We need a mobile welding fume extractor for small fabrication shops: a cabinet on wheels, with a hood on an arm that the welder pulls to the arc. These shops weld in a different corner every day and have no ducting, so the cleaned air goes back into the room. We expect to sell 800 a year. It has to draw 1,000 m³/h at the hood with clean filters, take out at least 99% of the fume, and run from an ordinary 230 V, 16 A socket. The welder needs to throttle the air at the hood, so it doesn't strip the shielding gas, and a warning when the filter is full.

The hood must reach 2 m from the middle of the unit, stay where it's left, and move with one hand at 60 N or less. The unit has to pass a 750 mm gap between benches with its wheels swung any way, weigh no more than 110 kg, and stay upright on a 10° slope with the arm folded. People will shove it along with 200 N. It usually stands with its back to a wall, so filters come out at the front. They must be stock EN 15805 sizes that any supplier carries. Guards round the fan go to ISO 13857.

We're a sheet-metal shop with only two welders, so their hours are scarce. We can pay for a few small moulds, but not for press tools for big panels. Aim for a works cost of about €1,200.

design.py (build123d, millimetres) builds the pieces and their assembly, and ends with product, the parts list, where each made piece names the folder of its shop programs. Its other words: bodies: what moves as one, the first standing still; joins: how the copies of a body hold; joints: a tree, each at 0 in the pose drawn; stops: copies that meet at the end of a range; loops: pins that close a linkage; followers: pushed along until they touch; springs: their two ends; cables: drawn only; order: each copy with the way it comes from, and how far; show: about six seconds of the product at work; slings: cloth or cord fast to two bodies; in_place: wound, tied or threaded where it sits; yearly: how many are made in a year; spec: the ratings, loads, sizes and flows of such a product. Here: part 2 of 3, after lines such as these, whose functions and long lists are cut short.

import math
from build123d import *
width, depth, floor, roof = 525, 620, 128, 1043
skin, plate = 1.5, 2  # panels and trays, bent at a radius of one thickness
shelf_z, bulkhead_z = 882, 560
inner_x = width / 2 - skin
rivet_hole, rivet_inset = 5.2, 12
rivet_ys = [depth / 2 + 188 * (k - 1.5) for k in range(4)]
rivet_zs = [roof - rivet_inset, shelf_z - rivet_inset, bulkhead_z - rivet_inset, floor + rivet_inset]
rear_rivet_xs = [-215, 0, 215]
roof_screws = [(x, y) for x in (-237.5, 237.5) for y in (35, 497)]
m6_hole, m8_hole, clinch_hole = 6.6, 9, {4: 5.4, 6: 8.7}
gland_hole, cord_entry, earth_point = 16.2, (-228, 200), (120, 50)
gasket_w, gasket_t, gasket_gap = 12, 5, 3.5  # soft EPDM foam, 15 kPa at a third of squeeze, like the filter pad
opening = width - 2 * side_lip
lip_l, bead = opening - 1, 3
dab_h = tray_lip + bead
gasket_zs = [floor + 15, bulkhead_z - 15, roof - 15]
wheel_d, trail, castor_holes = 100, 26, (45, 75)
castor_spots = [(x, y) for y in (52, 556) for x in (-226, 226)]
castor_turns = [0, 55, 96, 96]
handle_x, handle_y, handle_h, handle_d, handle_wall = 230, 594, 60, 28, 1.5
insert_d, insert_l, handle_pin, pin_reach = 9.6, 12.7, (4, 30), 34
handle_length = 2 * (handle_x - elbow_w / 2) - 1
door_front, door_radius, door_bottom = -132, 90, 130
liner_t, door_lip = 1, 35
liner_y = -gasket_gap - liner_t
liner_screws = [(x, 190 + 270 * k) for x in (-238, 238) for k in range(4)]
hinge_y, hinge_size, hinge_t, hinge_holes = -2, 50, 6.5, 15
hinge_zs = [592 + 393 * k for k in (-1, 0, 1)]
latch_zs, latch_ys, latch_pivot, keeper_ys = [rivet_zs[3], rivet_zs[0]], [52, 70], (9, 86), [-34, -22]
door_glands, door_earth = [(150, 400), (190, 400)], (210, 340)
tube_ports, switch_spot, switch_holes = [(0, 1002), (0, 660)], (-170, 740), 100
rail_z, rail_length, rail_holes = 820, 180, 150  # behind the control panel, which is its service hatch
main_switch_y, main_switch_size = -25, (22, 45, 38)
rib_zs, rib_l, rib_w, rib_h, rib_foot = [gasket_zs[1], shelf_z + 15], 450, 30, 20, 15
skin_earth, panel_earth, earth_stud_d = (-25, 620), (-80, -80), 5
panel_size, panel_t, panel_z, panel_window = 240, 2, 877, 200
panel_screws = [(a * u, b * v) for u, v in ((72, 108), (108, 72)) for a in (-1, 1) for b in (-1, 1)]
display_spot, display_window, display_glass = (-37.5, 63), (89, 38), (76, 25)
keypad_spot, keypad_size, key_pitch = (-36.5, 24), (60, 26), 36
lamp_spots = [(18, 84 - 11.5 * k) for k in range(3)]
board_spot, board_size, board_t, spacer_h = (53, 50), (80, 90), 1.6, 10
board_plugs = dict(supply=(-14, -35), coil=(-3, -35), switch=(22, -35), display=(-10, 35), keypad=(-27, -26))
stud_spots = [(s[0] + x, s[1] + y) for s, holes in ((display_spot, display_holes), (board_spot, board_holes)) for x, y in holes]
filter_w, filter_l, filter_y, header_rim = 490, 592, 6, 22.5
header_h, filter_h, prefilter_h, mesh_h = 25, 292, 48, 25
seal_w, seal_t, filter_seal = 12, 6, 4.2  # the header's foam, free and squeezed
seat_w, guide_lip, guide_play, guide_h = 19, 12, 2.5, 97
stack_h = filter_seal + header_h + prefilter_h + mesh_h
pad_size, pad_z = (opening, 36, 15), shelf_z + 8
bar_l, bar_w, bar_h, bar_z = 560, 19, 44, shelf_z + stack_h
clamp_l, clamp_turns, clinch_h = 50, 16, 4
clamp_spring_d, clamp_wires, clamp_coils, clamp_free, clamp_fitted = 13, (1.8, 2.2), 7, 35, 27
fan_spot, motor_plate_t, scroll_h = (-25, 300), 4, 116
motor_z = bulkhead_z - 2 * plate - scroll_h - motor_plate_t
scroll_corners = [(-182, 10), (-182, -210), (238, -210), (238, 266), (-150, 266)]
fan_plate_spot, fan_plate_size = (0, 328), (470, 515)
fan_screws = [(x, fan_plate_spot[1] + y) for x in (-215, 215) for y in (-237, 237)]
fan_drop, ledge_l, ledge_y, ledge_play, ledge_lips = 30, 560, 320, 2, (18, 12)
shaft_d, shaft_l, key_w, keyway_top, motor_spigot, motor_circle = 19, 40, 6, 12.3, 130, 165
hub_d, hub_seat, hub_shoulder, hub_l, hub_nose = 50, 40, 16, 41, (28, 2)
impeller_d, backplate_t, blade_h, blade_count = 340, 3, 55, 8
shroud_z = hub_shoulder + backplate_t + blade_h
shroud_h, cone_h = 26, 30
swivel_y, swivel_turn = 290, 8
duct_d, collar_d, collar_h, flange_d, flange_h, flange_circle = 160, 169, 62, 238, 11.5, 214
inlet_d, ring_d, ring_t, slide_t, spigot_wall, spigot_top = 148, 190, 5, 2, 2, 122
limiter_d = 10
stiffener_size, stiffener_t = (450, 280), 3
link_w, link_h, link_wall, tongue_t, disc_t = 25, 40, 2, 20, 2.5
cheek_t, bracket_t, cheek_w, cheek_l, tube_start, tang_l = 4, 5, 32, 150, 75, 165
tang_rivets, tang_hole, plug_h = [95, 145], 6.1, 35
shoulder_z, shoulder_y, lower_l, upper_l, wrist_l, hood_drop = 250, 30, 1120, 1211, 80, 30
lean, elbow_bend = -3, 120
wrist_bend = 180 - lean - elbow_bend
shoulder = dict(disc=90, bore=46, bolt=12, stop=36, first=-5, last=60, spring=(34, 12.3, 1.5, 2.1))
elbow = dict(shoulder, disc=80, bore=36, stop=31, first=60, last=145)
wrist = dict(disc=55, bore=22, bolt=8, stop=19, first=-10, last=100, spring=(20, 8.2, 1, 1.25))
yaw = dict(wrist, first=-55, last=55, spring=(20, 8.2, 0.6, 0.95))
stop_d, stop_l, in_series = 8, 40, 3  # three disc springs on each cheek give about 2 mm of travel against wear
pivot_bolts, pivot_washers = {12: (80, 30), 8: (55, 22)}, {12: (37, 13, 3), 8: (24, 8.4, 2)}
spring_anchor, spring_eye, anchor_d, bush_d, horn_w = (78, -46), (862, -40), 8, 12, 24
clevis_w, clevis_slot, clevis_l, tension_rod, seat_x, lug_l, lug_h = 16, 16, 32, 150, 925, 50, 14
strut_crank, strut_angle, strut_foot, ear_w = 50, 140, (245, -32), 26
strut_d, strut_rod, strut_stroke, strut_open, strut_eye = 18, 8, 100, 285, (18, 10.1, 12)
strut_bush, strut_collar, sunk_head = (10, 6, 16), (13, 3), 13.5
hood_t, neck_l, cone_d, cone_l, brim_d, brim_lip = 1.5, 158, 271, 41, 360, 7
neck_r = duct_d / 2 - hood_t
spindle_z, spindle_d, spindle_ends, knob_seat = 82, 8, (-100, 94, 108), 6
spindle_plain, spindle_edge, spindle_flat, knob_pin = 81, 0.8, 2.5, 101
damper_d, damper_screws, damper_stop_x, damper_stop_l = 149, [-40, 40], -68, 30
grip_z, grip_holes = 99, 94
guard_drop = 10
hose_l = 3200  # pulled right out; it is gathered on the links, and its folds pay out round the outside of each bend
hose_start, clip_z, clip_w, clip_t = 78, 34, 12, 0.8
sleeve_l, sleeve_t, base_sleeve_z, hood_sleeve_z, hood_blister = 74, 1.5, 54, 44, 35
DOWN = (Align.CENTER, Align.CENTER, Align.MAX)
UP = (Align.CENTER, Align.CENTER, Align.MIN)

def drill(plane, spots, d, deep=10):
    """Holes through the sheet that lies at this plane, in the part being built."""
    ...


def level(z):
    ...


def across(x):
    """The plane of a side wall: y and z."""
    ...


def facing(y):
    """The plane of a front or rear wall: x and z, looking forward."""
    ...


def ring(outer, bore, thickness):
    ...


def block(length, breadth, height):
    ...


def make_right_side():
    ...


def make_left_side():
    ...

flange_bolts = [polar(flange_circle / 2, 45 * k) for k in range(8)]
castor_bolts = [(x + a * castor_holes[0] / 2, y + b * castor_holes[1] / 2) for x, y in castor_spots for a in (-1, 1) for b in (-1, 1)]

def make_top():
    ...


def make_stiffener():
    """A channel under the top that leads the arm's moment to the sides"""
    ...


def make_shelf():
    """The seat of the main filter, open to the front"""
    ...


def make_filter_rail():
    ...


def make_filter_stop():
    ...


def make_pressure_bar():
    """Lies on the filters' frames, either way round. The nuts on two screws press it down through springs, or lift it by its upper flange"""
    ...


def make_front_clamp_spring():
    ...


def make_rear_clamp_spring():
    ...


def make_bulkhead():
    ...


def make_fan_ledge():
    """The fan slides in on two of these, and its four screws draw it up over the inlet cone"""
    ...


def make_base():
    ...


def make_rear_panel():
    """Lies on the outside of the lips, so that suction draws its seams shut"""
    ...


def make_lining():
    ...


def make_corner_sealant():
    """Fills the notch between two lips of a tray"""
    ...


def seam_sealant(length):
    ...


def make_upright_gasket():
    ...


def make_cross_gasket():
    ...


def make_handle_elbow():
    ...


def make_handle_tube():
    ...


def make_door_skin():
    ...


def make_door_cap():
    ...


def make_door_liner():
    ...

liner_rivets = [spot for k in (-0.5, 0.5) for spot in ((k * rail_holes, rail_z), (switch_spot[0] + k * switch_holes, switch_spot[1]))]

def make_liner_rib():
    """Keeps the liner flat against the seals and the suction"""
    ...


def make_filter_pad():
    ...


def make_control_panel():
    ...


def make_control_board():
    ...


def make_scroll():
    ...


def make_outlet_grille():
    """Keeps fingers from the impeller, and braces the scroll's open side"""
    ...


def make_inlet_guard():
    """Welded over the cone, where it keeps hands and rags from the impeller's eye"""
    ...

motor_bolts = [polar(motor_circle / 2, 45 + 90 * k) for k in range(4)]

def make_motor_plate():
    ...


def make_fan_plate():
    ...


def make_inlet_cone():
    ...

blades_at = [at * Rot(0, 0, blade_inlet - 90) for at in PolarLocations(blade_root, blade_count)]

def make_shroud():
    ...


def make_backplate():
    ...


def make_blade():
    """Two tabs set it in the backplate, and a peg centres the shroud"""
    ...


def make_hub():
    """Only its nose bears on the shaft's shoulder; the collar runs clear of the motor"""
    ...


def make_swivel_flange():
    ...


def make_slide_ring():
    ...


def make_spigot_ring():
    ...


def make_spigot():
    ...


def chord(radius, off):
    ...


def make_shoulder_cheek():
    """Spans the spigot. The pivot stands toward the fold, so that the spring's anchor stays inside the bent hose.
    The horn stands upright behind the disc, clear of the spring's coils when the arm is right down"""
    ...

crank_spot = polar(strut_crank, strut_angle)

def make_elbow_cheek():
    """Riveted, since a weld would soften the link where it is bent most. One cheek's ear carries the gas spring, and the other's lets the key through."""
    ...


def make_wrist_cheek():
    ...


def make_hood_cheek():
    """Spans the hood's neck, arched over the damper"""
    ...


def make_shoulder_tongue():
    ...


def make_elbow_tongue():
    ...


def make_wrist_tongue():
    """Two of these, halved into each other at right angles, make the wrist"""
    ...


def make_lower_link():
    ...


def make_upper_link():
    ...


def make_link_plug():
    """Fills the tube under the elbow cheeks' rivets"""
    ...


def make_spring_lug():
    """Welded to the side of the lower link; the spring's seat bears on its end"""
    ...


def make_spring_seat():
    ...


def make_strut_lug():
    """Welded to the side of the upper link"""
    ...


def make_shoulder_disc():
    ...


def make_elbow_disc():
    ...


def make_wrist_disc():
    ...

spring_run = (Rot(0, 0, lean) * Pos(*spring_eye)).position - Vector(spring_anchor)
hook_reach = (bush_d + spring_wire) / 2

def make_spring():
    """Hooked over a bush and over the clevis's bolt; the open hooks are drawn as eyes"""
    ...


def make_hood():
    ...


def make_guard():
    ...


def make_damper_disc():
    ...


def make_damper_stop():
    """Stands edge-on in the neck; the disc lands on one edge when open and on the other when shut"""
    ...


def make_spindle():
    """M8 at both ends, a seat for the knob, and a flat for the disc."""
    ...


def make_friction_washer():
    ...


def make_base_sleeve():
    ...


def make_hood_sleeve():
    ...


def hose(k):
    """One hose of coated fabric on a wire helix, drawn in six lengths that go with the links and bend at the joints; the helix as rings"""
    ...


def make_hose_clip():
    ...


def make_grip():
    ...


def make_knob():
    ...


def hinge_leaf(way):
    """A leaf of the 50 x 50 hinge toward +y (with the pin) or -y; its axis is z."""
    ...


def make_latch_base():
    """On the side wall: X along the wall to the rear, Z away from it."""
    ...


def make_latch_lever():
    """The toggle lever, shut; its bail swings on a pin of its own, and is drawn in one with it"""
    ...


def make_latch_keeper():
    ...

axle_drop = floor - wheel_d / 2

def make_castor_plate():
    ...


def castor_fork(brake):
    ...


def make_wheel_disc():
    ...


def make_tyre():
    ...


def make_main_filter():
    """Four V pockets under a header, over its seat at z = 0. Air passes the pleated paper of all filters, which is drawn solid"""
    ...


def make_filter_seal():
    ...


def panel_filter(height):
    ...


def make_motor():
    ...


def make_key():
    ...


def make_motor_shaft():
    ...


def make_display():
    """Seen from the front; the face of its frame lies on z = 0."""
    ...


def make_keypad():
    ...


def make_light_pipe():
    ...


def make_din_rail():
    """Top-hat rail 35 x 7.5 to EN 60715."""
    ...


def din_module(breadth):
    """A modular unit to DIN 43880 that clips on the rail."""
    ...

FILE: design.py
def make_pressure_switch():
    with BuildPart() as switch:
        Box(switch_holes + 14, 20, 1, align=UP)
        Cylinder(40, 52, align=UP)
        with Locations((0, 0, 12), (0, 0, 30)):
            Cylinder(3, 55, rotation=(-90, 0, 0), align=UP)
        drill(Plane.XY, [(-switch_holes / 2, 0), (switch_holes / 2, 0)], rivet_hole)
    return switch.part

def make_main_switch():
    """Snaps into the door's side; the sheet's face is z = 0."""
    breadth, length, deep = main_switch_size
    with BuildPart() as switch:
        Box(breadth - 0.2, length - 0.2, deep, align=DOWN)
        Box(breadth + 4, length + 6, 2.5, align=UP)
        with BuildSketch(Plane.YZ):
            Polygon((-17, 0), (17, 0), (17, 9), (0, 5), (-17, 4), align=None)
            with Locations((0, -skin)):
                Polygon((-length / 2 - 0.7, 0), (1 - length / 2, -9), (length / 2 - 1, -9), (length / 2 + 0.7, 0), align=None)
        extrude(amount=breadth / 2 - 3, both=True)
    return switch.part


def make_grommet():
    with BuildPart() as grommet:
        Cylinder(5, liner_t, align=UP)
        Cylinder(7, 2, align=DOWN)
        with Locations((0, 0, liner_t)):
            Cone(6, 4.5, 2.5, align=UP)
        Hole(3)
    return grommet.part


def make_gland():
    with BuildPart() as gland:
        Cylinder(8, 8, align=DOWN)
        with BuildSketch():
            RegularPolygon(9.5, 6, major_radius=False)
        extrude(amount=3.5)
        Cylinder(7.6, 6, align=UP)
        with Locations((0, 0, 5.5)):
            Cylinder(10.6, 19.5, align=UP)
        fillet(gland.edges().sort_by(Axis.Z)[-1], 3)
        Hole(4.5)
    return gland.part


def make_plug():
    with BuildPart() as plug:
        Cylinder(18.5, 20, align=UP)
        with Locations((0, 0, 20)):
            Cone(16, 6, 40, align=UP)
        with GridLocations(19, 0, 2, 1):
            Cylinder(2.4, 19, align=DOWN)
    return plug.part


FLATS = {3: 5.5, 5: 8, 6: 10, 8: 13, 10: 16, 12: 18, 16: 22}


def nut(d, height, nylon=0):
    with BuildPart() as part:
        with BuildSketch():
            RegularPolygon(FLATS[d] / 2, 6, major_radius=False)
        extrude(amount=height)
        if nylon:
            with Locations((0, 0, height)):
                Cone(0.47 * FLATS[d], 0.4 * FLATS[d], nylon, align=UP)
        Hole(d / 2)
    return part.part


def hex_bolt(d, length):
    with BuildPart() as bolt:
        with BuildSketch():
            RegularPolygon(FLATS[d] / 2, 6, major_radius=False)
        extrude(amount={6: 4, 8: 5.3, 10: 6.4, 12: 7.5}[d])
        Cylinder(d / 2, length, align=DOWN)
    return bolt.part


def shoulder_screw(length):
    """Its nut seats on the shoulder, and leaves free what lies on it."""
    with BuildPart() as bolt:
        add(round_screw(stop_d, length, 13, 5.5))
        Cylinder(3, length + 11, align=DOWN)
    return bolt.part


def disc_springs(outer, bore, thickness, height):
    """A stack in series, at its height as set; it is drawn as one piece"""
    with BuildSketch() as disc:
        Polygon((bore / 2, height - thickness), (outer / 2 - 0.5, 0), (outer / 2, 0), (outer / 2, thickness), (bore / 2 + 0.5, height), (bore / 2, height), align=None)
    with BuildPart() as stack:
        for k in range(in_series):
            with BuildSketch(Plane((0, 0, (k + k % 2) * height), x_dir=(1, 0, 0), z_dir=(0, 1 if k % 2 else -1, 0))):
                add(disc.sketch)
            revolve(axis=Axis.Z)
    return stack.part


def make_clevis():
    """DIN 71752 G 8 x 16: the bolt's axis is z, and the thread runs toward +X."""
    with BuildPart() as clevis:
        with Locations((5, 0)):
            Box(30, clevis_w, clevis_w)
        with BuildSketch(across(clevis_slot)):
            Circle(7)
        extrude(amount=clevis_l - clevis_slot)
        Box(2 * clevis_slot, clevis_w, clevis_w / 2, mode=Mode.SUBTRACT)
        Hole(anchor_d / 2 + 0.02)
        drill(across(clevis_l), [(0, 0)], anchor_d, clevis_l - clevis_slot)
    return clevis.part


def strut_end(*lengths):
    """An eye at the origin, and lengths (diameter, from, to) along X."""
    outer, bore, breadth = strut_eye
    with BuildPart() as end:
        Cylinder(outer / 2, breadth)
        for d, start, stop in lengths:
            with BuildSketch(across(start)):
                Circle(d / 2)
            extrude(amount=stop - start)
        Hole(bore / 2)
    return end.part


def make_strut_tube():
    mouth = strut_open - strut_stroke - 25
    with BuildPart() as tube:
        add(strut_end((strut_rod + 2, 0, 20), (strut_d, 20, mouth)))
        drill(across(mouth), [(0, 0)], strut_rod + 0.1, strut_stroke + 20)
    return tube.part


def make_strut_rod():
    return strut_end((strut_rod + 2, 0, 25), (strut_rod, 25, strut_stroke + 45))


def make_strut_bush():
    outer, bore, length = strut_bush
    with BuildPart() as bush:
        Cylinder(outer / 2, length, align=UP)
        Cylinder(strut_collar[0] / 2, strut_collar[1], align=UP)
        Hole(bore / 2 + 0.05)
    return bush.part


def round_screw(d, length, head_d, head_h):
    with BuildPart() as screw:
        Cylinder(head_d / 2, head_h, align=UP)
        fillet(screw.edges().sort_by(Axis.Z)[-1], 0.7 * head_h)
        Cylinder(d / 2, length, align=DOWN)
        with BuildSketch(Plane.XY.offset(head_h)):
            RegularPolygon(d / 3, 6)
        extrude(amount=-head_h / 2, mode=Mode.SUBTRACT)
    return screw.part


def sunk_screw(length):
    with BuildPart() as screw:
        Cone(3, 6.7, 3.7, align=DOWN)
        Cylinder(3, length, align=DOWN)
        with BuildSketch():
            RegularPolygon(2.3, 6)
        extrude(amount=-2.5, mode=Mode.SUBTRACT)
    return screw.part


def rivet(d, grip):
    with BuildPart() as part:
        with BuildSketch(Plane.XZ):
            with BuildLine():
                ThreePointArc((0, 0.6 * d), (0.53 * d, 0.44 * d), (0.875 * d, 0))
                Polyline((0.875 * d, 0), (d / 2, 0), (d / 2, -grip), (0.875 * d, -grip))
                ThreePointArc((0.875 * d, -grip), (0.53 * d, -grip - 0.44 * d), (0, -grip - 0.6 * d))
                Line((0, -grip - 0.6 * d), (0, 0.6 * d))
            make_face()
        revolve(axis=Axis.Z)
    return part.part


def clinch_nut(d, body_d, height):
    with BuildPart() as part:
        Cylinder(body_d / 2, height, align=UP)
        Cylinder(clinch_hole[d] / 2, 0.9, align=DOWN)
        Hole(d / 2)
    return part.part


def make_insert():
    """Its knurls, 10.2 across, melt into the boss and are left off"""
    with BuildPart() as insert:
        Cylinder(insert_d / 2, insert_l, align=DOWN)
        Hole(4)
    return insert.part


def pin(d, length):
    with BuildPart() as part:
        Cylinder(d / 2, length, align=UP)
    return part.part


def threaded_rod(d, length):
    with BuildPart() as rod:
        Cylinder(d / 2, length, align=DOWN)
    return rod.part


# Places

FLIP = Rot(180, 0, 0)


def on(plane, spots, turned=False):
    """Places on a plane, looking along its normal or, turned, against it."""
    return [plane.location * Pos(*spot) * (FLIP if turned else Location()) for spot in spots]


swivel_at = Pos(0, swivel_y, roof)
arm_at = swivel_at * Rot(0, 0, swivel_turn) * Plane(origin=(0, 0, 0), x_dir=(0, 0, 1), z_dir=(1, 0, 0)).location
shoulder_at = arm_at * Pos(shoulder_z, shoulder_y)
lower_at = shoulder_at * Rot(0, 0, lean)
elbow_at = lower_at * Pos(lower_l, 0)
upper_at = elbow_at * Rot(0, 0, elbow_bend)
wrist_at = upper_at * Pos(upper_l, 0)
wrist_link_at = wrist_at * Rot(0, 0, wrist_bend)
yaw_at = wrist_link_at * Pos(wrist_l, 0) * Rot(90, 0, 0)
hood_at = wrist_link_at * Plane(origin=(wrist_l + hood_drop, 0, 0), x_dir=(0, 0, 1), z_dir=(1, 0, 0)).location
damper_at = hood_at * Pos(0, 0, spindle_z) * Rot(90, 0, 0)
knob_side, far_side = damper_at * Rot(0, 90, 0), damper_at * Rot(0, -90, 0)
spring_at = shoulder_at * Plane(origin=spring_anchor, x_dir=spring_run.cross(Axis.Z.direction), z_dir=spring_run).offset(-hook_reach).location
anchor_at, clevis_at, seat_at = shoulder_at * Pos(*spring_anchor), lower_at * Pos(*spring_eye), lower_at * Pos(seat_x, spring_eye[1])
tension_at = seat_at * Plane.YZ.location
washer6, washer8 = (12, 6.4, 1.6), (16, 8.4, 1.6)
# The gas spring's two pins, on the outer faces of cheek and lug
strut_pins = [at * Pos(*spot, link_w / 2 + bracket_t) for at, spot in ((elbow_at, crank_spot), (upper_at, strut_foot))]
strut_run = (strut_pins[0].inverse() * strut_pins[1]).position
strut_at = strut_pins[0] * Plane((0, 0, washer6[2] + (strut_bush[2] + strut_collar[1]) / 2), x_dir=strut_run, z_dir=(0, 0, 1)).location
strut_rod_at = strut_at * Pos(strut_run.length, 0) * Rot(0, 0, 180)
base_sleeve_at = swivel_at * Pos(0, 0, base_sleeve_z) * Rot(0, 0, 120)
hood_sleeve_at = hood_at * Pos(0, 0, hood_sleeve_z) * FLIP * Rot(0, 0, hood_blister)
fan_at = Pos(*fan_spot, motor_z)
outlet = Line(scroll_corners[0], scroll_corners[-1])
grille_at = fan_at * Pos(0, 0, motor_plate_t + scroll_h / 2) * Plane(outlet @ 0.5, x_dir=outlet % 0, z_dir=Axis.Z.direction.cross(outlet % 0)).location
panel_at = facing(door_front).location * Pos(0, panel_z)
board_at = panel_at * Pos(*board_spot, -spacer_h - board_t)
liner_at = facing(liner_y).location
bonds = [(across(-width / 2).location * Pos(*skin_earth), skin), (panel_at * Pos(*panel_earth, panel_t) * FLIP, panel_t)]
filter_at = Pos(0, filter_y + filter_l / 2, shelf_z)
clamps_at, clamp_seats = on(level(roof), roof_screws), on(level(bar_z + skin), roof_screws)
bars_at = [filter_at * Rot(0, 0, a) * Pos(roof_screws[-1][0], 0, stack_h) for a in (180, 0)]
main_switch_at = Plane((-width / 2, main_switch_y, rail_z), x_dir=(0, 1, 0), z_dir=(-1, 0, 0)).location
sealed_trays = {"Top": roof, "Shelf": shelf_z, "Bulkhead": bulkhead_z}
tray_corners = [(a * (inner_x + lip_l / 2) / 2, depth / 2 + b * (depth - 2 * plate - skin) / 2) for a in (-1, 1) for b in (-1, 1)]
hinges_at = [Pos(width / 2 + hinge_t, hinge_y, z) for z in hinge_zs]
latches_at = [Plane((-width / 2, 0, z), x_dir=(0, 1, 0), z_dir=(-1, 0, 0)).location for z in latch_zs]
forks_at = [Pos(*spot, floor) * Rot(0, 0, turn) for spot, turn in zip(castor_spots, castor_turns)]
wheels_at = [at * Pos(trail, 0, -axle_drop) * Rot(90, 0, 0) for at in forks_at]
handle_at = [Pos(handle_x, handle_y, roof), Pos(-handle_x, handle_y, roof) * Rot(0, 0, 180)]
side_rivets = [(y, z) for y in rivet_ys for z in rivet_zs]
hinge_spots = [(hinge_y + a * hinge_holes, z + b * hinge_holes) for a in (1, -1) for z in hinge_zs for b in (-1, 1)]
module_xs = dict(supply=-54, contactor=-18, fuse=9, neutral=27, earth=45)


def both_sides(at, off):
    """Two places that look outward from the middle plane of a joint."""
    return [at * Pos(0, 0, off), at * FLIP * Pos(0, 0, off)]


def pair(at, thickness):
    """Two like plates that lie against the sides of a link."""
    return [at * Pos(0, 0, link_w / 2), at * Pos(0, 0, -link_w / 2 - thickness)]


# Each joint's cheeks: where its pivot and its stop bolt stand, and half the width across them
pivots = [(at, at * Rot(0, 0, turn) * Pos(joint["stop"], 0), link_w / 2 + t, joint) for at, joint, t, turn in (
    (shoulder_at, shoulder, bracket_t, 180 + (shoulder["first"] + shoulder["last"]) / 2),
    (elbow_at, elbow, bracket_t, 180 + (elbow["first"] + elbow["last"]) / 2),
    (wrist_at, wrist, cheek_t, 180 + (wrist["first"] + wrist["last"]) / 2),
    (yaw_at, yaw, cheek_t, 0))]


def stacked(some, layer):
    """On both cheeks of these joints: the places of the washers (0), of the disc springs (1), or of head and nut (2)."""
    return [place for at, _, half, joint in some
            for place in both_sides(at, half + sum([pivot_washers[joint["bolt"]][-1], in_series * joint["spring"][-1]][:layer]))]


def discs_at(k, joint):
    return [pivots[k][1] * Pos(-joint["stop"], 0, z) for z in (tongue_t / 2, -tongue_t / 2 - disc_t)]


def placed(piece, places):
    return [place * piece for place in places]


if __name__ == "__main__":
    nut6, nut8, nut10, nut12 = nut(6, 5.2, 1.8), nut(8, 6.8, 2.4), nut(10, 8.4, 3), nut(12, 10.8, 3.6)
    clinch6, button6, button4 = clinch_nut(6, 11, clinch_h), round_screw(6, 12, 10.5, 3.3), round_screw(4, 8, 7.6, 2.2)
    wall_rivet, bolt8 = rivet(5, skin + plate), hex_bolt(8, 20)
    assembly = Compound(children=[
        Location() * make_right_side(),  # Right side-1
        Location() * make_left_side(),  # Left side-1
        Pos(0, 0, roof) * make_top(),  # Top-1
        swivel_at * Pos(0, 0, -plate) * make_stiffener(),  # Stiffener-1
        Pos(0, 0, shelf_z) * make_shelf(),  # Shelf-1
        *placed(make_filter_rail(), [filter_at * Rot(0, 0, a) * Pos(filter_w / 2 + guide_play, 0) for a in (0, 180)]),  # Filter rail
        filter_at * Rot(0, 0, 90) * Pos(filter_l / 2, 0) * make_filter_stop(),  # Filter stop-1

        Pos(0, 0, bulkhead_z) * make_bulkhead(),  # Bulkhead-1
        Pos(*fan_spot, bulkhead_z + skin - cone_h) * make_inlet_cone(),  # Inlet cone-1
        Pos(*fan_spot, bulkhead_z + skin) * make_inlet_guard(),  # Inlet guard-1
        *placed(make_fan_ledge(), [Pos(0, ledge_y, bulkhead_z - plate) * Rot(0, 0, a) * Pos(fan_plate_size[0] / 2 + ledge_play, 0) for a in (0, 180)]),  # Fan ledge
        Pos(0, 0, floor) * make_base(),  # Base-1
        facing(depth + skin).location * make_rear_panel(),  # Rear panel-1
        *placed(wall_rivet, on(across(width / 2), side_rivets)),  # Wall rivet
        *placed(wall_rivet, on(across(-width / 2), side_rivets, True)),  # Wall rivet
        *placed(wall_rivet, on(facing(depth + skin), [(x, z) for x in rear_rivet_xs for z in rivet_zs], True)),  # Wall rivet
        *placed(make_corner_sealant(), [at for z in sealed_trays.values() for at in on(level(z - dab_h), tray_corners)]),  # Corner sealant
        *placed(seam_sealant(depth - 4 * plate), on(level(shelf_z - dab_h), [(k * (inner_x - bead / 2), depth / 2) for k in (-1, 1)])),  # Side sealant
        Pos(0, depth - bead / 2, shelf_z - dab_h) * Rot(0, 0, 90) * seam_sealant(lip_l),  # Rear sealant-1
        *placed(clinch6, on(level(roof - plate), roof_screws, True)),  # Top nut
        *placed(round_screw(6, clamp_l, 10.5, 3.3), clamps_at),  # Filter clamp screw
        *placed(make_pressure_bar(), bars_at),  # Pressure bar
        *placed(make_front_clamp_spring(), clamp_seats[::2]),  # Front clamp spring
        *placed(make_rear_clamp_spring(), clamp_seats[1::2]),  # Rear clamp spring
        *placed(ring(*washer6), [at * Pos(0, 0, clamp_fitted) for at in clamp_seats]),  # Clamp washer
        *placed(nut(6, 5.2), [at * Pos(0, 0, clamp_fitted + washer6[2]) for at in clamp_seats]),  # Thread-locked clamp nut

        *placed(make_lining(), [Pos(0, depth / 2, floor + plate), facing(depth).location * Pos(0, (floor + bulkhead_z) / 2)]),  # Lining
        *placed(make_upright_gasket(), on(facing(0), [(k * (opening + gasket_w) / 2, (floor + roof) / 2) for k in (-1, 1)])),  # Upright gasket
        *placed(make_cross_gasket(), on(facing(0), [(0, z) for z in gasket_zs])),  # Cross gasket
        *placed(make_castor_plate(), on(level(floor), castor_spots)),  # Castor plate
        *placed(castor_fork(False), forks_at[:2]),  # Castor fork
        *placed(castor_fork(True), forks_at[2:]),  # Braked fork
        *placed(make_wheel_disc(), wheels_at),  # Wheel disc
        *placed(make_tyre(), wheels_at),  # Tyre
        *placed(bolt8, on(level(floor - 3), castor_bolts, True)),  # Castor bolt
        *placed(nut8, on(level(floor + plate), castor_bolts)),  # Castor nut
        *placed(make_handle_elbow(), handle_at),  # Handle elbow
        across(-handle_length / 2).location * Pos(handle_y, roof + handle_h) * make_handle_tube(),  # Handle tube-1
        *placed(pin(*handle_pin), [at * Pos(-pin_reach, 0, handle_h + handle_d / 2) * FLIP for at in handle_at]),  # Handle pin
        *placed(make_insert(), [at * FLIP for at in handle_at]),  # Handle insert
        *placed(hex_bolt(8, 14), [at * Pos(0, 0, -plate) * FLIP for at in handle_at]),  # Thread-locked handle bolt
        fan_at * make_motor_plate(),  # Motor plate-1
        fan_at * Pos(0, 0, motor_plate_t) * make_scroll(),  # Scroll-1
        grille_at * make_outlet_grille(),  # Outlet grille-1
        Pos(0, 0, bulkhead_z - 2 * plate) * make_fan_plate(),  # Fan plate-1
        *placed(clinch6, on(level(bulkhead_z - 2 * plate), fan_screws, True)),  # Fan nut
        *placed(round_screw(6, fan_drop + 10, 10.5, 3.3), on(level(bulkhead_z), fan_screws)),  # Thread-locked fan screw
        fan_at * make_motor(),  # Motor-1
        *placed(hex_bolt(10, 30), [fan_at * Pos(*spot, motor_plate_t) for spot in motor_bolts]),  # Motor bolt
        *placed(nut10, [fan_at * Pos(*spot, -10) * FLIP for spot in motor_bolts]),  # Motor nut
        fan_at * make_motor_shaft(),  # Motor shaft-1
        fan_at * make_key(),  # Key-1
        fan_at * make_hub(),  # Hub-1
        fan_at * Pos(0, 0, hub_shoulder) * make_backplate(),  # Backplate-1
        *placed(make_blade(), [fan_at * at * Pos(0, 0, shroud_z - blade_h) for at in blades_at]),  # Blade
        fan_at * Pos(0, 0, shroud_z + shroud_h) * FLIP * make_shroud(),  # Shroud-1
        fan_at * Pos(0, 0, hub_l) * ring(30, m6_hole, 3),  # End washer-1
        fan_at * Pos(0, 0, hub_l + 3) * hex_bolt(6, 16),  # Thread-locked end screw-1
        filter_at * make_main_filter(),  # Main filter-1
        filter_at * make_filter_seal(),  # Filter seal-1
        filter_at * Pos(0, 0, filter_seal + header_h) * panel_filter(prefilter_h),  # Prefilter-1
        filter_at * Pos(0, 0, stack_h - mesh_h) * panel_filter(mesh_h),  # Spark filter-1
        Location() * make_door_skin(),  # Door skin-1
        *placed(make_door_cap(), [Pos(0, 0, roof), Pos(0, 0, door_bottom) * Rot(0, 180, 0)]),  # Door cap
        facing(-gasket_gap).location * make_door_liner(),  # Door liner-1
        *placed(make_liner_rib(), [liner_at * Pos(0, z) for z in rib_zs]),  # Liner rib
        *placed(round_screw(4.2, 9.5, 8, 3.5), on(facing(-gasket_gap), liner_screws, True)),  # Liner screw
        facing(-gasket_gap).location * Pos(0, pad_z) * FLIP * make_filter_pad(),  # Filter pad-1
        *placed(hinge_leaf(1), hinges_at),  # Hinge fixed leaf
        *placed(hinge_leaf(-1), hinges_at),  # Hinge door leaf
        *placed(clinch6, on(across(inner_x), hinge_spots, True)),  # Hinge nut
        *placed(sunk_screw(16), on(across(width / 2 + hinge_t), hinge_spots)),  # Thread-locked hinge screw
        *placed(make_latch_base(), latches_at),  # Latch base
        *placed(make_latch_lever(), latches_at),  # Latch lever
        *placed(make_latch_keeper(), latches_at),  # Latch keeper
        *placed(rivet(5, 2 * skin + plate), [at * Pos(y, 0, skin) for at in latches_at for y in latch_ys]),  # Latch rivet
        *placed(wall_rivet, [at * Pos(y, 0, plate) for at in latches_at for y in keeper_ys]),  # Keeper rivet
        panel_at * make_control_panel(),  # Control panel-1
        *placed(clinch_nut(4, 7.9, 2), [panel_at * Pos(*spot, -skin) * FLIP for spot in panel_screws]),  # Panel nut
        *placed(button4, [panel_at * Pos(*spot, panel_t) for spot in panel_screws]),  # Thread-locked panel screw
        *placed(pin(3, 18), [panel_at * Pos(*spot, panel_t) * FLIP for spot in stud_spots]),  # Stud
        *placed(ring(5, 3.2, spacer_h), [panel_at * Pos(*spot, -spacer_h) for spot in stud_spots]),  # Spacer
        *placed(nut(3, 2.4, 1.6), [panel_at * Pos(*spot, -spacer_h - board_t) * FLIP for spot in stud_spots]),  # Stud nut
        panel_at * Pos(*display_spot) * make_display(),  # Display-1
        panel_at * Pos(*display_spot, -2) * block(*display_glass, 1.5),  # Display glass-1
        panel_at * Pos(*keypad_spot, panel_t) * make_keypad(),  # Keypad-1
        *placed(make_light_pipe(), [panel_at * Pos(*spot, panel_t) for spot in lamp_spots]),  # Light pipe
        board_at * make_control_board(),  # Control board-1
        liner_at * Pos(0, rail_z) * make_din_rail(),  # DIN rail-1
        liner_at * Pos(module_xs["supply"], rail_z) * din_module(18),  # Power supply-1
        liner_at * Pos(module_xs["contactor"], rail_z) * din_module(35),  # Contactor-1
        liner_at * Pos(module_xs["fuse"], rail_z) * din_module(17.5),  # Fuse holder-1
        liner_at * Pos(module_xs["neutral"], rail_z) * din_module(12),  # Neutral terminal-1
        liner_at * Pos(module_xs["earth"], rail_z) * din_module(12),  # Earth terminal-1
        liner_at * Pos(*switch_spot) * make_pressure_switch(),  # Pressure switch-1
        main_switch_at * make_main_switch(),  # Main switch-1
        *placed(rivet(5, liner_t + 1), on(facing(liner_y - 1), liner_rivets)),  # Liner rivet
        *placed(make_grommet(), on(facing(-gasket_gap), tube_ports)),  # Grommet
        *placed(make_gland(), on(facing(-gasket_gap), door_glands, True) + on(facing(depth + skin), [cord_entry], True)),  # Gland
        *placed(nut(16, 5), on(facing(liner_y), door_glands) + on(facing(depth), [cord_entry])),  # Gland nut
        *placed(button6, on(facing(-gasket_gap), [door_earth], True) + on(level(floor), [earth_point], True)),  # Earth stud
        *placed(nut6, on(facing(liner_y), [door_earth]) + on(level(floor + plate), [earth_point])),  # Earth nut
        bonds[0][0] * pin(earth_stud_d, 12),  # Door earth stud-1
        bonds[1][0] * pin(earth_stud_d, 12),  # Panel earth stud-1
        *placed(nut(earth_stud_d, 4.7, 1.5), [at * Pos(0, 0, t) for at, t in bonds]),  # Bonding nut
        Pos(-330, 900, 18.5) * Rot(90, 0, 0) * make_plug(),  # Plug-1
        swivel_at * make_swivel_flange(),  # Swivel flange-1
        *placed(hex_bolt(8, 30), [swivel_at * Pos(*spot, -plate - stiffener_t) * FLIP for spot in flange_bolts]),  # Flange bolt
        *placed(ring(limiter_d, 8.4, flange_h), [swivel_at * Pos(*spot) for spot in flange_bolts]),  # Flange bush
        *placed(ring(*washer8), [swivel_at * Pos(*spot, flange_h) for spot in flange_bolts]),  # Flange washer
        *placed(nut8, [swivel_at * Pos(*spot, flange_h + 1.6) for spot in flange_bolts]),  # Flange nut
        swivel_at * make_slide_ring(),  # Slide ring-1
        swivel_at * Pos(0, 0, slide_t) * make_spigot_ring(),  # Spigot ring-1
        swivel_at * Pos(0, 0, slide_t + ring_t) * make_spigot(),  # Spigot-1
        *placed(make_shoulder_cheek(), pair(shoulder_at, bracket_t)),  # Shoulder cheek
        *placed(make_shoulder_disc(), discs_at(0, shoulder)),  # Shoulder disc
        lower_at * make_shoulder_tongue(),  # Shoulder tongue-1
        lower_at * make_lower_link(),  # Lower link-1
        *placed(make_spring_lug(), pair(seat_at, cheek_t)),  # Spring lug
        tension_at * make_spring_seat(),  # Spring seat-1
        spring_at * make_spring(),  # Spring-1
        anchor_at * Pos(0, 0, -link_w / 2) * ring(bush_d, anchor_d + 0.4, link_w),  # Anchor bush-1
        anchor_at * Pos(0, 0, link_w / 2 + bracket_t) * hex_bolt(anchor_d, 45),  # Anchor bolt-1
        anchor_at * FLIP * Pos(0, 0, link_w / 2 + bracket_t) * nut8,  # Anchor nut-1
        clevis_at * make_clevis(),  # Clevis-1
        clevis_at * Pos(0, 0, clevis_w / 2) * shoulder_screw(clevis_w),  # Clevis bolt-1
        clevis_at * FLIP * Pos(0, 0, clevis_w / 2) * nut6,  # Clevis nut-1
        clevis_at * across(clevis_slot + 2 + tension_rod).location * threaded_rod(anchor_d, tension_rod),  # Tension rod-1
        clevis_at * across(clevis_l).location * nut(8, 6.8),  # Rod lock nut-1
        tension_at * Pos(0, 0, bracket_t) * ring(*washer8),  # Tension washer-1
        tension_at * Pos(0, 0, bracket_t + washer8[2]) * nut8,  # Tension nut-1
        elbow_at * Rot(0, 0, 180) * make_link_plug(),  # Link plug-1
        *placed(make_elbow_cheek(), pair(elbow_at, bracket_t)),  # Elbow cheek
        *placed(rivet(6, link_w + 2 * bracket_t), [elbow_at * Pos(-x, 0, link_w / 2 + bracket_t) for x in tang_rivets]),  # Cheek rivet
        *placed(make_elbow_disc(), discs_at(1, elbow)),  # Elbow disc
        upper_at * make_elbow_tongue(),  # Elbow tongue-1
        upper_at * make_upper_link(),  # Upper link-1
        *placed(rivet(6, link_w), [at * Pos(x, 0, link_w / 2) for at in (lower_at, upper_at) for x in tang_rivets]),  # Link rivet
        strut_pins[1] * Pos(0, 0, -bracket_t) * make_strut_lug(),  # Strut lug-1
        *placed(sunk_screw(35), [at * Pos(0, 0, -bracket_t) * FLIP for at in strut_pins]),  # Strut screw
        *placed(ring(*washer6), [at * Pos(0, 0, z) for z in (0, washer6[2] + strut_bush[2]) for at in strut_pins]),  # Strut washer
        *placed(make_strut_bush(), [at * Pos(0, 0, washer6[2]) for at in strut_pins]),  # Strut bush
        *placed(nut6, [at * Pos(0, 0, 2 * washer6[2] + strut_bush[2]) for at in strut_pins]),  # Strut nut
        strut_at * make_strut_tube(),  # Strut tube-1
        strut_rod_at * make_strut_rod(),  # Strut rod-1
        *placed(make_wrist_cheek(), pair(wrist_at, cheek_t)),  # Wrist cheek
        *placed(make_wrist_disc(), discs_at(2, wrist) + discs_at(3, yaw)),  # Wrist disc
        *placed(make_wrist_tongue(), [wrist_link_at, yaw_at * Rot(0, 0, 180)]),  # Wrist tongue
        *placed(make_hood_cheek(), pair(yaw_at, cheek_t)),  # Hood cheek
        *placed(ring(*pivot_washers[12]), stacked(pivots[:2], 0)),  # Pivot washer
        *placed(disc_springs(*shoulder["spring"]), stacked(pivots[:2], 1)),  # Pivot spring
        *placed(hex_bolt(12, pivot_bolts[12][0]), stacked(pivots[:2], 2)[::2]),  # Pivot bolt
        *placed(nut12, stacked(pivots[:2], 2)[1::2]),  # Pivot nut
        *placed(ring(*pivot_washers[8]), stacked(pivots[2:], 0)),  # Wrist washer
        *placed(disc_springs(*wrist["spring"]), stacked(pivots[2:3], 1)),  # Wrist spring
        *placed(disc_springs(*yaw["spring"]), stacked(pivots[3:], 1)),  # Hood spring
        *placed(hex_bolt(8, pivot_bolts[8][0]), stacked(pivots[2:], 2)[::2]),  # Wrist bolt
        *placed(nut8, stacked(pivots[2:], 2)[1::2]),  # Wrist nut
        *placed(shoulder_screw(stop_l), [at * Pos(0, 0, half) for _, at, half, _ in pivots]),  # Stop bolt
        *placed(nut6, [at * Pos(0, 0, half - stop_l) * FLIP for _, at, half, _ in pivots]),  # Stop nut

        hood_at * make_hood(),  # Hood-1
        hood_at * Pos(0, 0, neck_l + guard_drop) * make_guard(),  # Guard-1
        hood_at * across(damper_stop_x).location * Pos(0, spindle_z) * make_damper_stop(),  # Damper stop-1
        hood_at * Pos(0, duct_d / 2, grip_z) * make_grip(),  # Grip-1
        *placed(button6, [hood_at * at for at in on(facing(chord(neck_r, 5.25)), [(0, grip_z + k * grip_holes / 2) for k in (-1, 1)])]),  # Thread-locked grip screw
        damper_at * make_spindle(),  # Spindle-1
        damper_at * Pos(0, 0, spindle_flat) * make_damper_disc(),  # Damper disc-1
        *placed(button4, [damper_at * Pos(x, 0, spindle_flat + hood_t) for x in damper_screws]),  # Thread-locked damper screw
        knob_side * Pos(0, 0, duct_d / 2 - 0.3) * make_friction_washer(),  # Friction washer-1
        *placed(ring(*washer8), [knob_side * Pos(0, 0, duct_d / 2 + 1.7), far_side * Pos(0, 0, duct_d / 2)]),  # Spindle washer
        *placed(nut8, [knob_side * Pos(0, 0, duct_d / 2 + 3.3), far_side * Pos(0, 0, duct_d / 2 + 1.6)]),  # Spindle nut
        knob_side * Pos(0, 0, spindle_ends[1]) * Rot(0, 0, 90) * make_knob(),  # Knob-1
        damper_at * Pos(knob_pin, 0, -6) * pin(2, 12),  # Knob pin-1
        arm_at * hose(0),  # Hose at shoulder-1
        arm_at * hose(1),  # Hose on lower link-1
        arm_at * hose(2),  # Hose at elbow-1
        arm_at * hose(3),  # Hose on upper link-1
        arm_at * hose(4),  # Hose at wrist-1
        arm_at * hose(5),  # Hose cuff-1
        *placed(make_hose_clip(), [at * Pos(0, 0, clip_z) for at in (base_sleeve_at, hood_sleeve_at)]),  # Hose clip
        base_sleeve_at * make_base_sleeve(),  # Base sleeve-1

        hood_sleeve_at * make_hood_sleeve(),  # Hood sleeve-1
    ])


def copies(name, last=1, first=1):
    return [f"{name}-{k}" for k in range(first, last + 1)]


def ones(*names):
    return [f"{name}-1" for name in names]


def made(name, material, finish, **more):
    return {name: dict(folder=name.lower().replace(" ", "_"), material=material, finish=finish, **more)}


def bought(name, what, finish="zinc steel", **more):
    return {name: dict(bought=what, finish=finish, **more)}


def thread(d, pitch, start, end, male=False):
    return {"male": male, "d": d, "pitch": pitch, "from": list(start), "to": list(end)}


def pivot_bolt(name, d, pitch):
    """The joint turns on its plain shank."""
    length, threaded = pivot_bolts[d]
    return bought(name, f"hexagon bolt ISO 4014 M{d} x {length}, 8.8", material="steel", threads=[thread(d, pitch, (0, 0, threaded - length), (0, 0, -length), True)])


def shoulder_bolt(name, length):
    return bought(name, f"shoulder screw ISO 7379 8 x {length}, M6, 12.9", "blackened steel", material="steel", threads=[thread(6, 1, (0, 0, -length), (0, 0, -length - 11), True)])


def spring_stack(name, joint):
    outer, bore, thickness, _ = joint["spring"]
    return bought(name, f"disc springs DIN 2093 {outer} x {bore} x {thickness}, {in_series} in series", "blackened steel", material="spring steel")


def point(at, *spot):
    return list((at * Pos(*spot)).position) if spot else list(at.position)


def way(at, *direction):
    return list((at * Pos(*direction)).position - at.position)


def put(names, side, travel):
    return {"put": names, "from": list(side), "travel": travel}


def by_door(names, lift):
    """Brought in through the open front, and then down (lift) or up (-lift) to its place."""
    return {"put": names, "path": [[0, 0, lift], [0, -depth - 30, 0]]}


def bolt_up(kind, k, springs, stop, at, *before_stop):
    """The steps that close a friction joint."""
    head, tail = way(at, 0, 0, 1), way(at, 0, 0, -1)
    return [put([f"{kind} washer-{2 * k - 1}"], head, 20), put(springs[:1], head, 20), put([f"{kind} bolt-{k}"], head, 90),
            put([f"{kind} washer-{2 * k}"], tail, 40), put(springs[1:], tail, 40), put([f"{kind} nut-{k}"], tail, 30),
            *before_stop, put([f"Stop bolt-{stop}"], head, 90), put([f"Stop nut-{stop}"], tail, 30)]


def hinge(name, on_body, at, swing=None, **more):
    return dict(name=name, type="hinge", on=on_body, moves=name, at=point(at), axis=way(at, 0, 0, 1), **({"range": swing} if swing else {}), **more)


def swing(joint, pose):
    return [joint["first"] - pose, joint["last"] - pose]


def cable(d, finish, *stations):
    return {"d": d, "finish": finish, "through": [[body, list(spot), list(direction)] for body, spot, direction in stations]}


def terminal(module, row, off=0):
    """The mouth of a screw terminal in the upper (1) or lower (-1) face of a unit on the rail."""
    return point(liner_at, module_xs[module] + off, rail_z + 43 * row, 30)


def door_loop(gland, end):
    """A loop of slack near the hinges, which lets the door swing right back."""
    x, z = gland
    return ("cabinet", (x + 30, 70, 180), Z), ("cabinet", (x, 160, 310), Z), ("door", (x, 25, z), NY), ("door", end, NY)


def lead(finish, start, leaving, end, arriving, d=3):
    return cable(d, finish, ("door", start, leaving), ("door", end, arriving))


def core(finish, gland_end, end, arriving):
    """A core of the cord or of the motor's cable, led up inside the door."""
    return cable(3, finish, ("door", gland_end, NY), ("door", (gland_end[0] - 60, -60, 520), (-0.5, 0, 0.9)), ("door", end, arriving))


def switch_tab(pole, row):
    """A tab on the back of the main switch: live (1) or neutral (-1), from the cord (1) or to the rail (-1)."""
    return point(main_switch_at, 5 * pole, 14 * row, -main_switch_size[2])


GREEN, GREY, BLUE, BLACK = "#5fa535 paint", "#c6c9cb paint", "#0b45a0 paint", "#161616 paint"
X, Y, Z, NX, NY, NZ = (1, 0, 0), (0, 1, 0), (0, 0, 1), (-1, 0, 0), (0, -1, 0), (0, 0, -1)
DC01, S235, AL_SHEET, AL_PLATE = "steel DC01", "mild steel S235", "aluminium 5052-H32", "aluminium 6061-T6"
CASTOR, HINGE, LATCH = "swivel castor 100 x 28, plate 95 x 65, rubber tyre, 70 kg", "nylon hinge 50 x 50", "over-centre toggle latch with keeper, draws 12 mm with 1 kN"
MOTOR, DISPLAY = "induction motor IEC 80 B5 230 V 1100 W 2800 rpm with run capacitor and thermal protector", "LCD module 20 x 4 I2C 5 V with backlight"
STRUT, SEALANT = "gas spring 8/18 with eyes and wiper, stroke 100, 285 long, 400 N", "PU seam sealant, stoved with the coat"
FILTER = "rigid pocket filter E12 592 x 490 x 292, 14.5 m2, with foam seal"
HOSE = {"Hose at shoulder": 315, "Hose on lower link": 700, "Hose at elbow": 470, "Hose on upper link": 580, "Hose at wrist": 280, "Hose cuff": 20}
lateral, back = way(arm_at, 0, 0, 1), way(arm_at, 0, 0, -1)
forks = copies("Castor fork", 2) + copies("Braked fork", 2)
unclamped = {f"clamp {k}": 360 * clamp_turns for k in (1, 2, 3, 4)}
clamp_springs = [f"{end} clamp spring-{k}" for k in (1, 2) for end in ("Front", "Rear")]
door_open = {"upper latch": 60, "lower latch": 60, "door": 110}
cord_end, motor_lead_end = [point(liner_at, *spot, 7) for spot in door_glands]
spindle_threads = [thread(8, 1.25, (x, 0, 0), (math.copysign(spindle_plain, x), 0, 0), True) for x in spindle_ends[:2]]


def plug_on_board(name, off=0):
    return point(board_at, board_plugs[name][0] + off, board_plugs[name][1], board_t)


product = {
    "name": "Mobile welding fume extractor",
    "yearly": 800,
    "pieces": {
        **made("Right side", DC01, GREEN), **made("Left side", DC01, GREEN), **made("Top", DC01, GREEN), **made("Stiffener", S235, GREEN),
        **made("Shelf", DC01, GREEN), **made("Filter rail", DC01, GREEN), **made("Filter stop", DC01, GREEN), **made("Bulkhead", DC01, GREEN),
        **made("Inlet cone", DC01, GREEN), **made("Base", DC01, GREEN), **made("Rear panel", DC01, GREEN),
        **made("Inlet guard", DC01, GREEN), **made("Fan ledge", DC01, GREEN), **made("Pressure bar", "galvanised steel DX51D", "zinc steel"),
        **made("Front clamp spring", "spring steel", "blackened steel"), **made("Rear clamp spring", "spring steel", "blackened steel"),
        **made("Lining", "foam", "dark grey foam"), **made("Upright gasket", "foam", "black foam"), **made("Cross gasket", "foam", "black foam"),
        **made("Handle elbow", "PA6-GF30", "black plastic"), **made("Handle tube", "aluminium 6063-T6", "#3a3d42 paint"),
        **made("Motor plate", S235, GREY), **made("Scroll", DC01, GREY), **made("Outlet grille", DC01, GREY), **made("Fan plate", DC01, GREY),
        **made("Hub", S235, GREY), **made("Backplate", S235, GREY), **made("Blade", DC01, GREY), **made("Shroud", DC01, GREY),
        **made("Door skin", AL_SHEET, GREY), **made("Door cap", AL_SHEET, GREY), **made("Door liner", DC01, GREY), **made("Liner rib", DC01, GREY),
        **made("Filter pad", "foam", "black foam"),
        **made("Control panel", AL_SHEET, BLUE), **made("Control board", "FR4", "green plastic"),
        **made("Swivel flange", "PA6-GF30", "black plastic"), **made("Slide ring", "acetal (POM)", "black plastic"),
        **made("Spigot ring", S235, "zinc steel"), **made("Spigot", S235, "zinc steel"), **made("Shoulder cheek", S235, "zinc steel"),
        **made("Shoulder tongue", AL_PLATE, "aluminium"), **made("Elbow tongue", AL_PLATE, "aluminium"), **made("Wrist tongue", AL_PLATE, "aluminium"),
        **made("Lower link", AL_PLATE, "aluminium"), **made("Upper link", AL_PLATE, "aluminium"), **made("Spring lug", AL_SHEET, "aluminium"),
        **made("Spring seat", AL_SHEET, "aluminium"), **made("Strut lug", AL_SHEET, "aluminium"), **made("Damper stop", AL_SHEET, BLACK),
        **made("Link plug", AL_PLATE, "aluminium"), **made("Elbow cheek", AL_PLATE, "aluminium"),
        **made("Wrist cheek", AL_SHEET, "aluminium"), **made("Hood cheek", AL_SHEET, BLACK),
        **made("Shoulder disc", "phenolic laminate", "brown plastic"), **made("Elbow disc", "phenolic laminate", "brown plastic"),
        **made("Wrist disc", "phenolic laminate", "brown plastic"), **made("Spring", "spring steel", "blackened steel"),
        **made("Hood", "aluminium 1050-H14", BLACK), **made("Guard", AL_SHEET, BLACK), **made("Damper disc", AL_SHEET, "aluminium"),
        **made("Spindle", "free-cutting steel 11SMnPb30", "zinc steel", threads=spindle_threads + [thread(4, 0.7, (x, 0, spindle_flat), (x, 0, -4)) for x in damper_screws]),
        **made("Friction washer", "silicone", "#e09a3c rubber"),
        **made("Base sleeve", "rubber EPDM", "#353537 rubber"), **made("Hood sleeve", "rubber EPDM", "#353537 rubber"),
        # The shell is riveted bare, which bonds its sheets to earth, and coated as one before anything is bolted to it
        **bought("Wall rivet", "RIVET 5x3.5", GREEN), **bought("Keeper rivet", "RIVET 5x3.5"), **bought("Latch rivet", "RIVET 5x5"),
        **bought("Liner rivet", "RIVET 5x2"), **bought("Link rivet", "RIVET 6x25"), **bought("Cheek rivet", "RIVET 6x35"),
        **bought("Top nut", "CLINCH M6"), **bought("Fan nut", "CLINCH M6"), **bought("Hinge nut", "CLINCH M6"), **bought("Panel nut", "CLINCH M4"),
        **bought("Filter clamp screw", "ISO7380 M6x50"), **bought("Thread-locked fan screw", "ISO7380 M6x40"), **bought("Earth stud", "ISO7380 M6x12"),
        **bought("Thread-locked grip screw", "ISO7380 M6x12"), **bought("Thread-locked panel screw", "ISO7380 M4x8"), **bought("Thread-locked damper screw", "ISO7380 M4x8"),
        **bought("Thread-locked hinge screw", "ISO10642 M6x16"), **bought("Liner screw", "TAPPING 4.2x9.5"), **bought("Stud", "STUD M3x18", BLUE),
        **bought("Castor bolt", "ISO4017 M8x20"), **bought("Thread-locked handle bolt", "ISO4017 M8x14"), **bought("Flange bolt", "ISO4017 M8x30"),
        **bought("Anchor bolt", "ISO4017 M8x45"), **bought("Motor bolt", "ISO4017 M10x30"), **bought("Thread-locked end screw", "ISO4017 M6x16"),
        **bought("Castor nut", "ISO7040 M8"), **bought("Flange nut", "ISO7040 M8"), **bought("Anchor nut", "ISO7040 M8"),
        **bought("Wrist nut", "ISO7040 M8"), **bought("Spindle nut", "ISO7040 M8"), **bought("Stop nut", "ISO7040 M6"),
        **bought("Earth nut", "ISO7040 M6"), **bought("Motor nut", "ISO7040 M10"), **bought("Pivot nut", "ISO7040 M12"), **bought("Stud nut", "ISO10511 M3"),
        **bought("Door earth stud", "STUD M5x12", GREY), **bought("Panel earth stud", "STUD M5x12", BLUE), **bought("Bonding nut", "ISO7040 M5"),
        **bought("Thread-locked clamp nut", "ISO4032 M6"), **bought("Clamp washer", "ISO7089 M6"),
        **bought("Flange washer", "ISO7089 M8"), **bought("Spindle washer", "ISO7089 M8"), **bought("Tension washer", "ISO7089 M8"),
        **bought("Tension rod", "ROD M8x150"), **bought("Rod lock nut", "ISO4032 M8"), **bought("Tension nut", "ISO7040 M8"), **bought("Clevis nut", "ISO7040 M6"),
        **bought("Clevis", "clevis DIN 71752 G 8 x 16", material="steel", threads=[thread(8, 1.25, (clevis_l, 0, 0), (clevis_slot, 0, 0))]),
        **bought("Strut tube", STRUT, BLACK, material="steel", grams=130), **bought("Strut rod", STRUT, "chrome", material="steel", grams=70),
        **bought("Strut screw", "ISO10642 M6x35"), **bought("Strut washer", "ISO7089 M6"), **bought("Strut nut", "ISO7040 M6"),
        **bought("Strut bush", "hardened collar bush DIN 172 A 6 x 16", "blackened steel", material="steel"),
        **bought("Pivot washer", "large washer ISO 7093 M12", material="steel"), **bought("Wrist washer", "large washer ISO 7093 M8", material="steel"),
        **spring_stack("Pivot spring", shoulder), **spring_stack("Wrist spring", wrist), **spring_stack("Hood spring", yaw),
        **pivot_bolt("Pivot bolt", 12, 1.75), **pivot_bolt("Wrist bolt", 8, 1.25), **shoulder_bolt("Stop bolt", stop_l), **shoulder_bolt("Clevis bolt", clevis_w),
        **bought("Handle insert", "knurled heat-set insert M8 x 12.7 for a 9.6 hole", "brass", material="brass", threads=[thread(8, 1.25, (0, 0, 0), (0, 0, -insert_l))]),
        **bought("Handle pin", "spring pin ISO 8752 4 x 30", material="spring steel"), **bought("Knob pin", "spring pin ISO 8752 2 x 12", material="spring steel"),
        **bought("End washer", "shaft end washer 6.6 x 30 x 3", material="steel"), **bought("Key", "parallel key DIN 6885 A 6 x 6 x 32", "steel", material="steel"),
        **bought("Flange bush", "compression limiter 8.4 x 10 x 11.5", material="steel"),
        **bought("Anchor bush", "steel spacer 8.4 x 12 x 25", material="steel"), **bought("Spacer", "nylon spacer 3.2 x 5 x 10", "white plastic", material="PA6"),
        **bought("Gland", "GLAND M16", "light grey plastic"), **bought("Grommet", "push-in rubber grommet 6 x 10", "black rubber", material="rubber"),
        **bought("Gland nut", "gland lock nut M16 x 1.5", "light grey plastic", material="PA6", threads=[thread(16, 1.5, (0, 0, 0), (0, 0, 5))]),
        **bought("Castor plate", CASTOR, material="steel", grams=190), **bought("Castor fork", CASTOR, material="steel", grams=230),
        **bought("Braked fork", CASTOR, material="steel", grams=330), **bought("Wheel disc", CASTOR, material="steel", grams=130),
        **bought("Tyre", CASTOR, "black rubber", material="rubber", grams=160),
        **bought("Hinge fixed leaf", HINGE, "black plastic", material="PA6-GF30"), **bought("Hinge door leaf", HINGE, "black plastic", material="PA6-GF30"),
        **bought("Latch base", LATCH, material="steel"), **bought("Latch lever", LATCH, material="steel"), **bought("Latch keeper", LATCH, material="steel"),
        **bought("Motor", MOTOR, "#2a6fc0 paint", material="aluminium", grams=10500),
        **bought("Motor shaft", MOTOR, "steel", material="steel", threads=[thread(6, 1, (0, 0, shaft_l), (0, 0, shaft_l - 16))]),
        **bought("Main filter", FILTER, "#e8e8e2 plastic", material="glass fibre paper", grams=5000), **bought("Filter seal", FILTER, "black foam", material="foam"),
        **{name: dict(bought=SEALANT, finish=GREEN, material="PU rubber") for name in ("Corner sealant", "Side sealant", "Rear sealant")},
        **bought("Prefilter", "panel filter G4 592 x 490 x 48, fleece in a galvanised channel frame", "zinc steel", material="steel", grams=1300),
        **bought("Spark filter", "aluminium mesh filter 592 x 490 x 25 in a channel frame", "aluminium", material="aluminium", grams=1400),
        **bought("Display", DISPLAY, "#c8ccd8 paint", material="steel", grams=60), **bought("Display glass", DISPLAY, "#5a5ae8 plastic", material="glass", grams=15),
        **bought("Keypad", "self-adhesive membrane keypad, 2 keys", "#b8bcc8 plastic", material="PET", grams=3),
        **bought("Light pipe", "press-fit light pipe 3 x 10.5", "#d8f0c8 plastic", material="PC"),
        **bought("DIN rail", "DIN rail 35 x 7.5 x 180", material="steel"),
        **bought("Power supply", "DIN rail power supply 230 V to 12 V 15 W", "dark grey plastic", material="PC V0", grams=80),
        **bought("Contactor", "DIN rail contactor, 2 poles, 230 V 25 A, coil 12 V DC", "light grey plastic", material="PC V0", grams=200),
        **bought("Fuse holder", "DIN rail fuse holder with fuse 10 x 38 aM 10 A", "light grey plastic", material="PC V0", grams=60),
        **bought("Neutral terminal", "DIN rail terminal block, 4 ways", "blue plastic", material="PA6 V0", grams=30),
        **bought("Earth terminal", "DIN rail earth terminal block, 4 ways", "yellow plastic", material="PA6 V0", grams=40),
        **bought("Pressure switch", "dual differential air pressure switch, 50 to 500 Pa and 500 to 2500 Pa", "light grey plastic", material="PC", grams=200),
        **bought("Main switch", "rocker switch with thermal motor trip, 2 poles, 230 V 8 A, reset by hand, IP54", "black plastic", material="PA6 V0", grams=40),
        **bought("Plug", "earthed mains plug 230 V 16 A", "black plastic", material="PVC", grams=60),
        **bought("Grip", "bridge handle, 94 centres, M6", "black plastic", material="PA6-GF30", grams=50,
                 threads=[thread(6, 1, (0, 0, k * grip_holes / 2), (0, 13, k * grip_holes / 2)) for k in (-1, 1)]),
        **bought("Knob", "wing knob 34, plain bore 6", "black plastic", material="PA6-GF30"),
        **{name: dict(bought=f"extraction hose {duct_d} x {hose_l}, PVC-coated fabric on a wire helix", finish="#141414 plastic", material="fabric", grams=grams, flexible=True)
           for name, grams in HOSE.items()},
        **bought("Hose clip", "worm drive hose clip 150 to 170", "stainless steel", material="stainless steel 304", flexible=True),
    },
    "bodies": {
        "cabinet": ones("Base"),
        "door": ones("Door skin", "Door liner", "Filter pad", "Control panel", "Display", "Display glass", "Keypad", "Control board", "DIN rail", "Power supply",
                     "Contactor", "Fuse holder", "Neutral terminal", "Earth terminal", "Pressure switch", "Main switch", "Earth stud", "Earth nut")
        + copies("Door cap", 2) + copies("Liner screw", 8) + copies("Hinge door leaf", 3) + copies("Hinge nut", 12, 7) + copies("Thread-locked hinge screw", 12, 7)
        + copies("Latch keeper", 2) + copies("Keeper rivet", 4) + copies("Panel nut", 8) + copies("Thread-locked panel screw", 8) + copies("Stud", 8) + copies("Spacer", 8)
        + copies("Liner rib", 2) + ones("Door earth stud", "Panel earth stud") + copies("Bonding nut", 2)
        + copies("Stud nut", 8) + copies("Light pipe", 3) + copies("Liner rivet", 4) + copies("Grommet", 2) + copies("Gland", 2) + copies("Gland nut", 2),
        "lower latch": ["Latch lever-1"], "upper latch": ["Latch lever-2"],
        "impeller": ones("Motor shaft", "Key", "Hub", "Backplate", "Shroud", "End washer", "Thread-locked end screw") + copies("Blade", blade_count),
        **{name: [f"{piece}-{k}" for piece in ("Filter clamp screw", "Thread-locked clamp nut", "Clamp washer")] for k, name in enumerate(unclamped, 1)},
        **{f"bar {k}": [f"{piece}-{k}" for piece in ("Pressure bar", "Front clamp spring", "Rear clamp spring")] for k in (1, 2)},
        "main filter": ones("Main filter", "Filter seal"), "prefilter": ones("Prefilter"), "spark filter": ones("Spark filter"),
        **{f"castor {k}": [fork] for k, fork in enumerate(forks, 1)},
        **{f"wheel {k}": [f"Wheel disc-{k}", f"Tyre-{k}"] for k in (1, 2, 3, 4)},
        "swivel": ones("Spigot ring", "Spigot", "Anchor bush", "Anchor bolt", "Anchor nut", "Pivot bolt", "Pivot nut", "Stop bolt", "Stop nut")
        + ones("Hose at shoulder", "Hose clip", "Base sleeve") + copies("Shoulder cheek", 2) + copies("Shoulder disc", 2) + copies("Pivot washer", 2) + copies("Pivot spring", 2),
        # The spring and the lengths of hose that bend lie between two bodies, and are listed with one of them
        "shoulder": ones("Shoulder tongue", "Lower link", "Spring", "Hose on lower link", "Hose at elbow") + copies("Link rivet", 2) + copies("Spring lug", 2)
        + ones("Link plug") + copies("Cheek rivet", 2) + copies("Elbow cheek", 2) + copies("Elbow disc", 2) + copies("Pivot washer", 4, 3) + copies("Pivot spring", 4, 3)
        + ones("Spring seat", "Clevis", "Clevis bolt", "Clevis nut", "Tension rod", "Rod lock nut", "Tension washer", "Tension nut")
        + ones("Strut screw", "Strut washer", "Strut bush", "Strut nut") + ["Strut washer-3", "Pivot bolt-2", "Pivot nut-2", "Stop bolt-2", "Stop nut-2"],
        "strut": ones("Strut tube"), "strut rod": ones("Strut rod"),
        "elbow": ones("Elbow tongue", "Upper link", "Wrist bolt", "Wrist nut", "Hose on upper link") + copies("Link rivet", 4, 3) + copies("Wrist cheek", 2)
        + copies("Wrist disc", 2) + copies("Wrist washer", 2) + copies("Wrist spring", 2) + ["Stop bolt-3", "Stop nut-3"]
        + ["Strut lug-1", "Strut screw-2", "Strut washer-2", "Strut washer-4", "Strut bush-2", "Strut nut-2"],
        "wrist": copies("Wrist tongue", 2) + ones("Hose at wrist"),
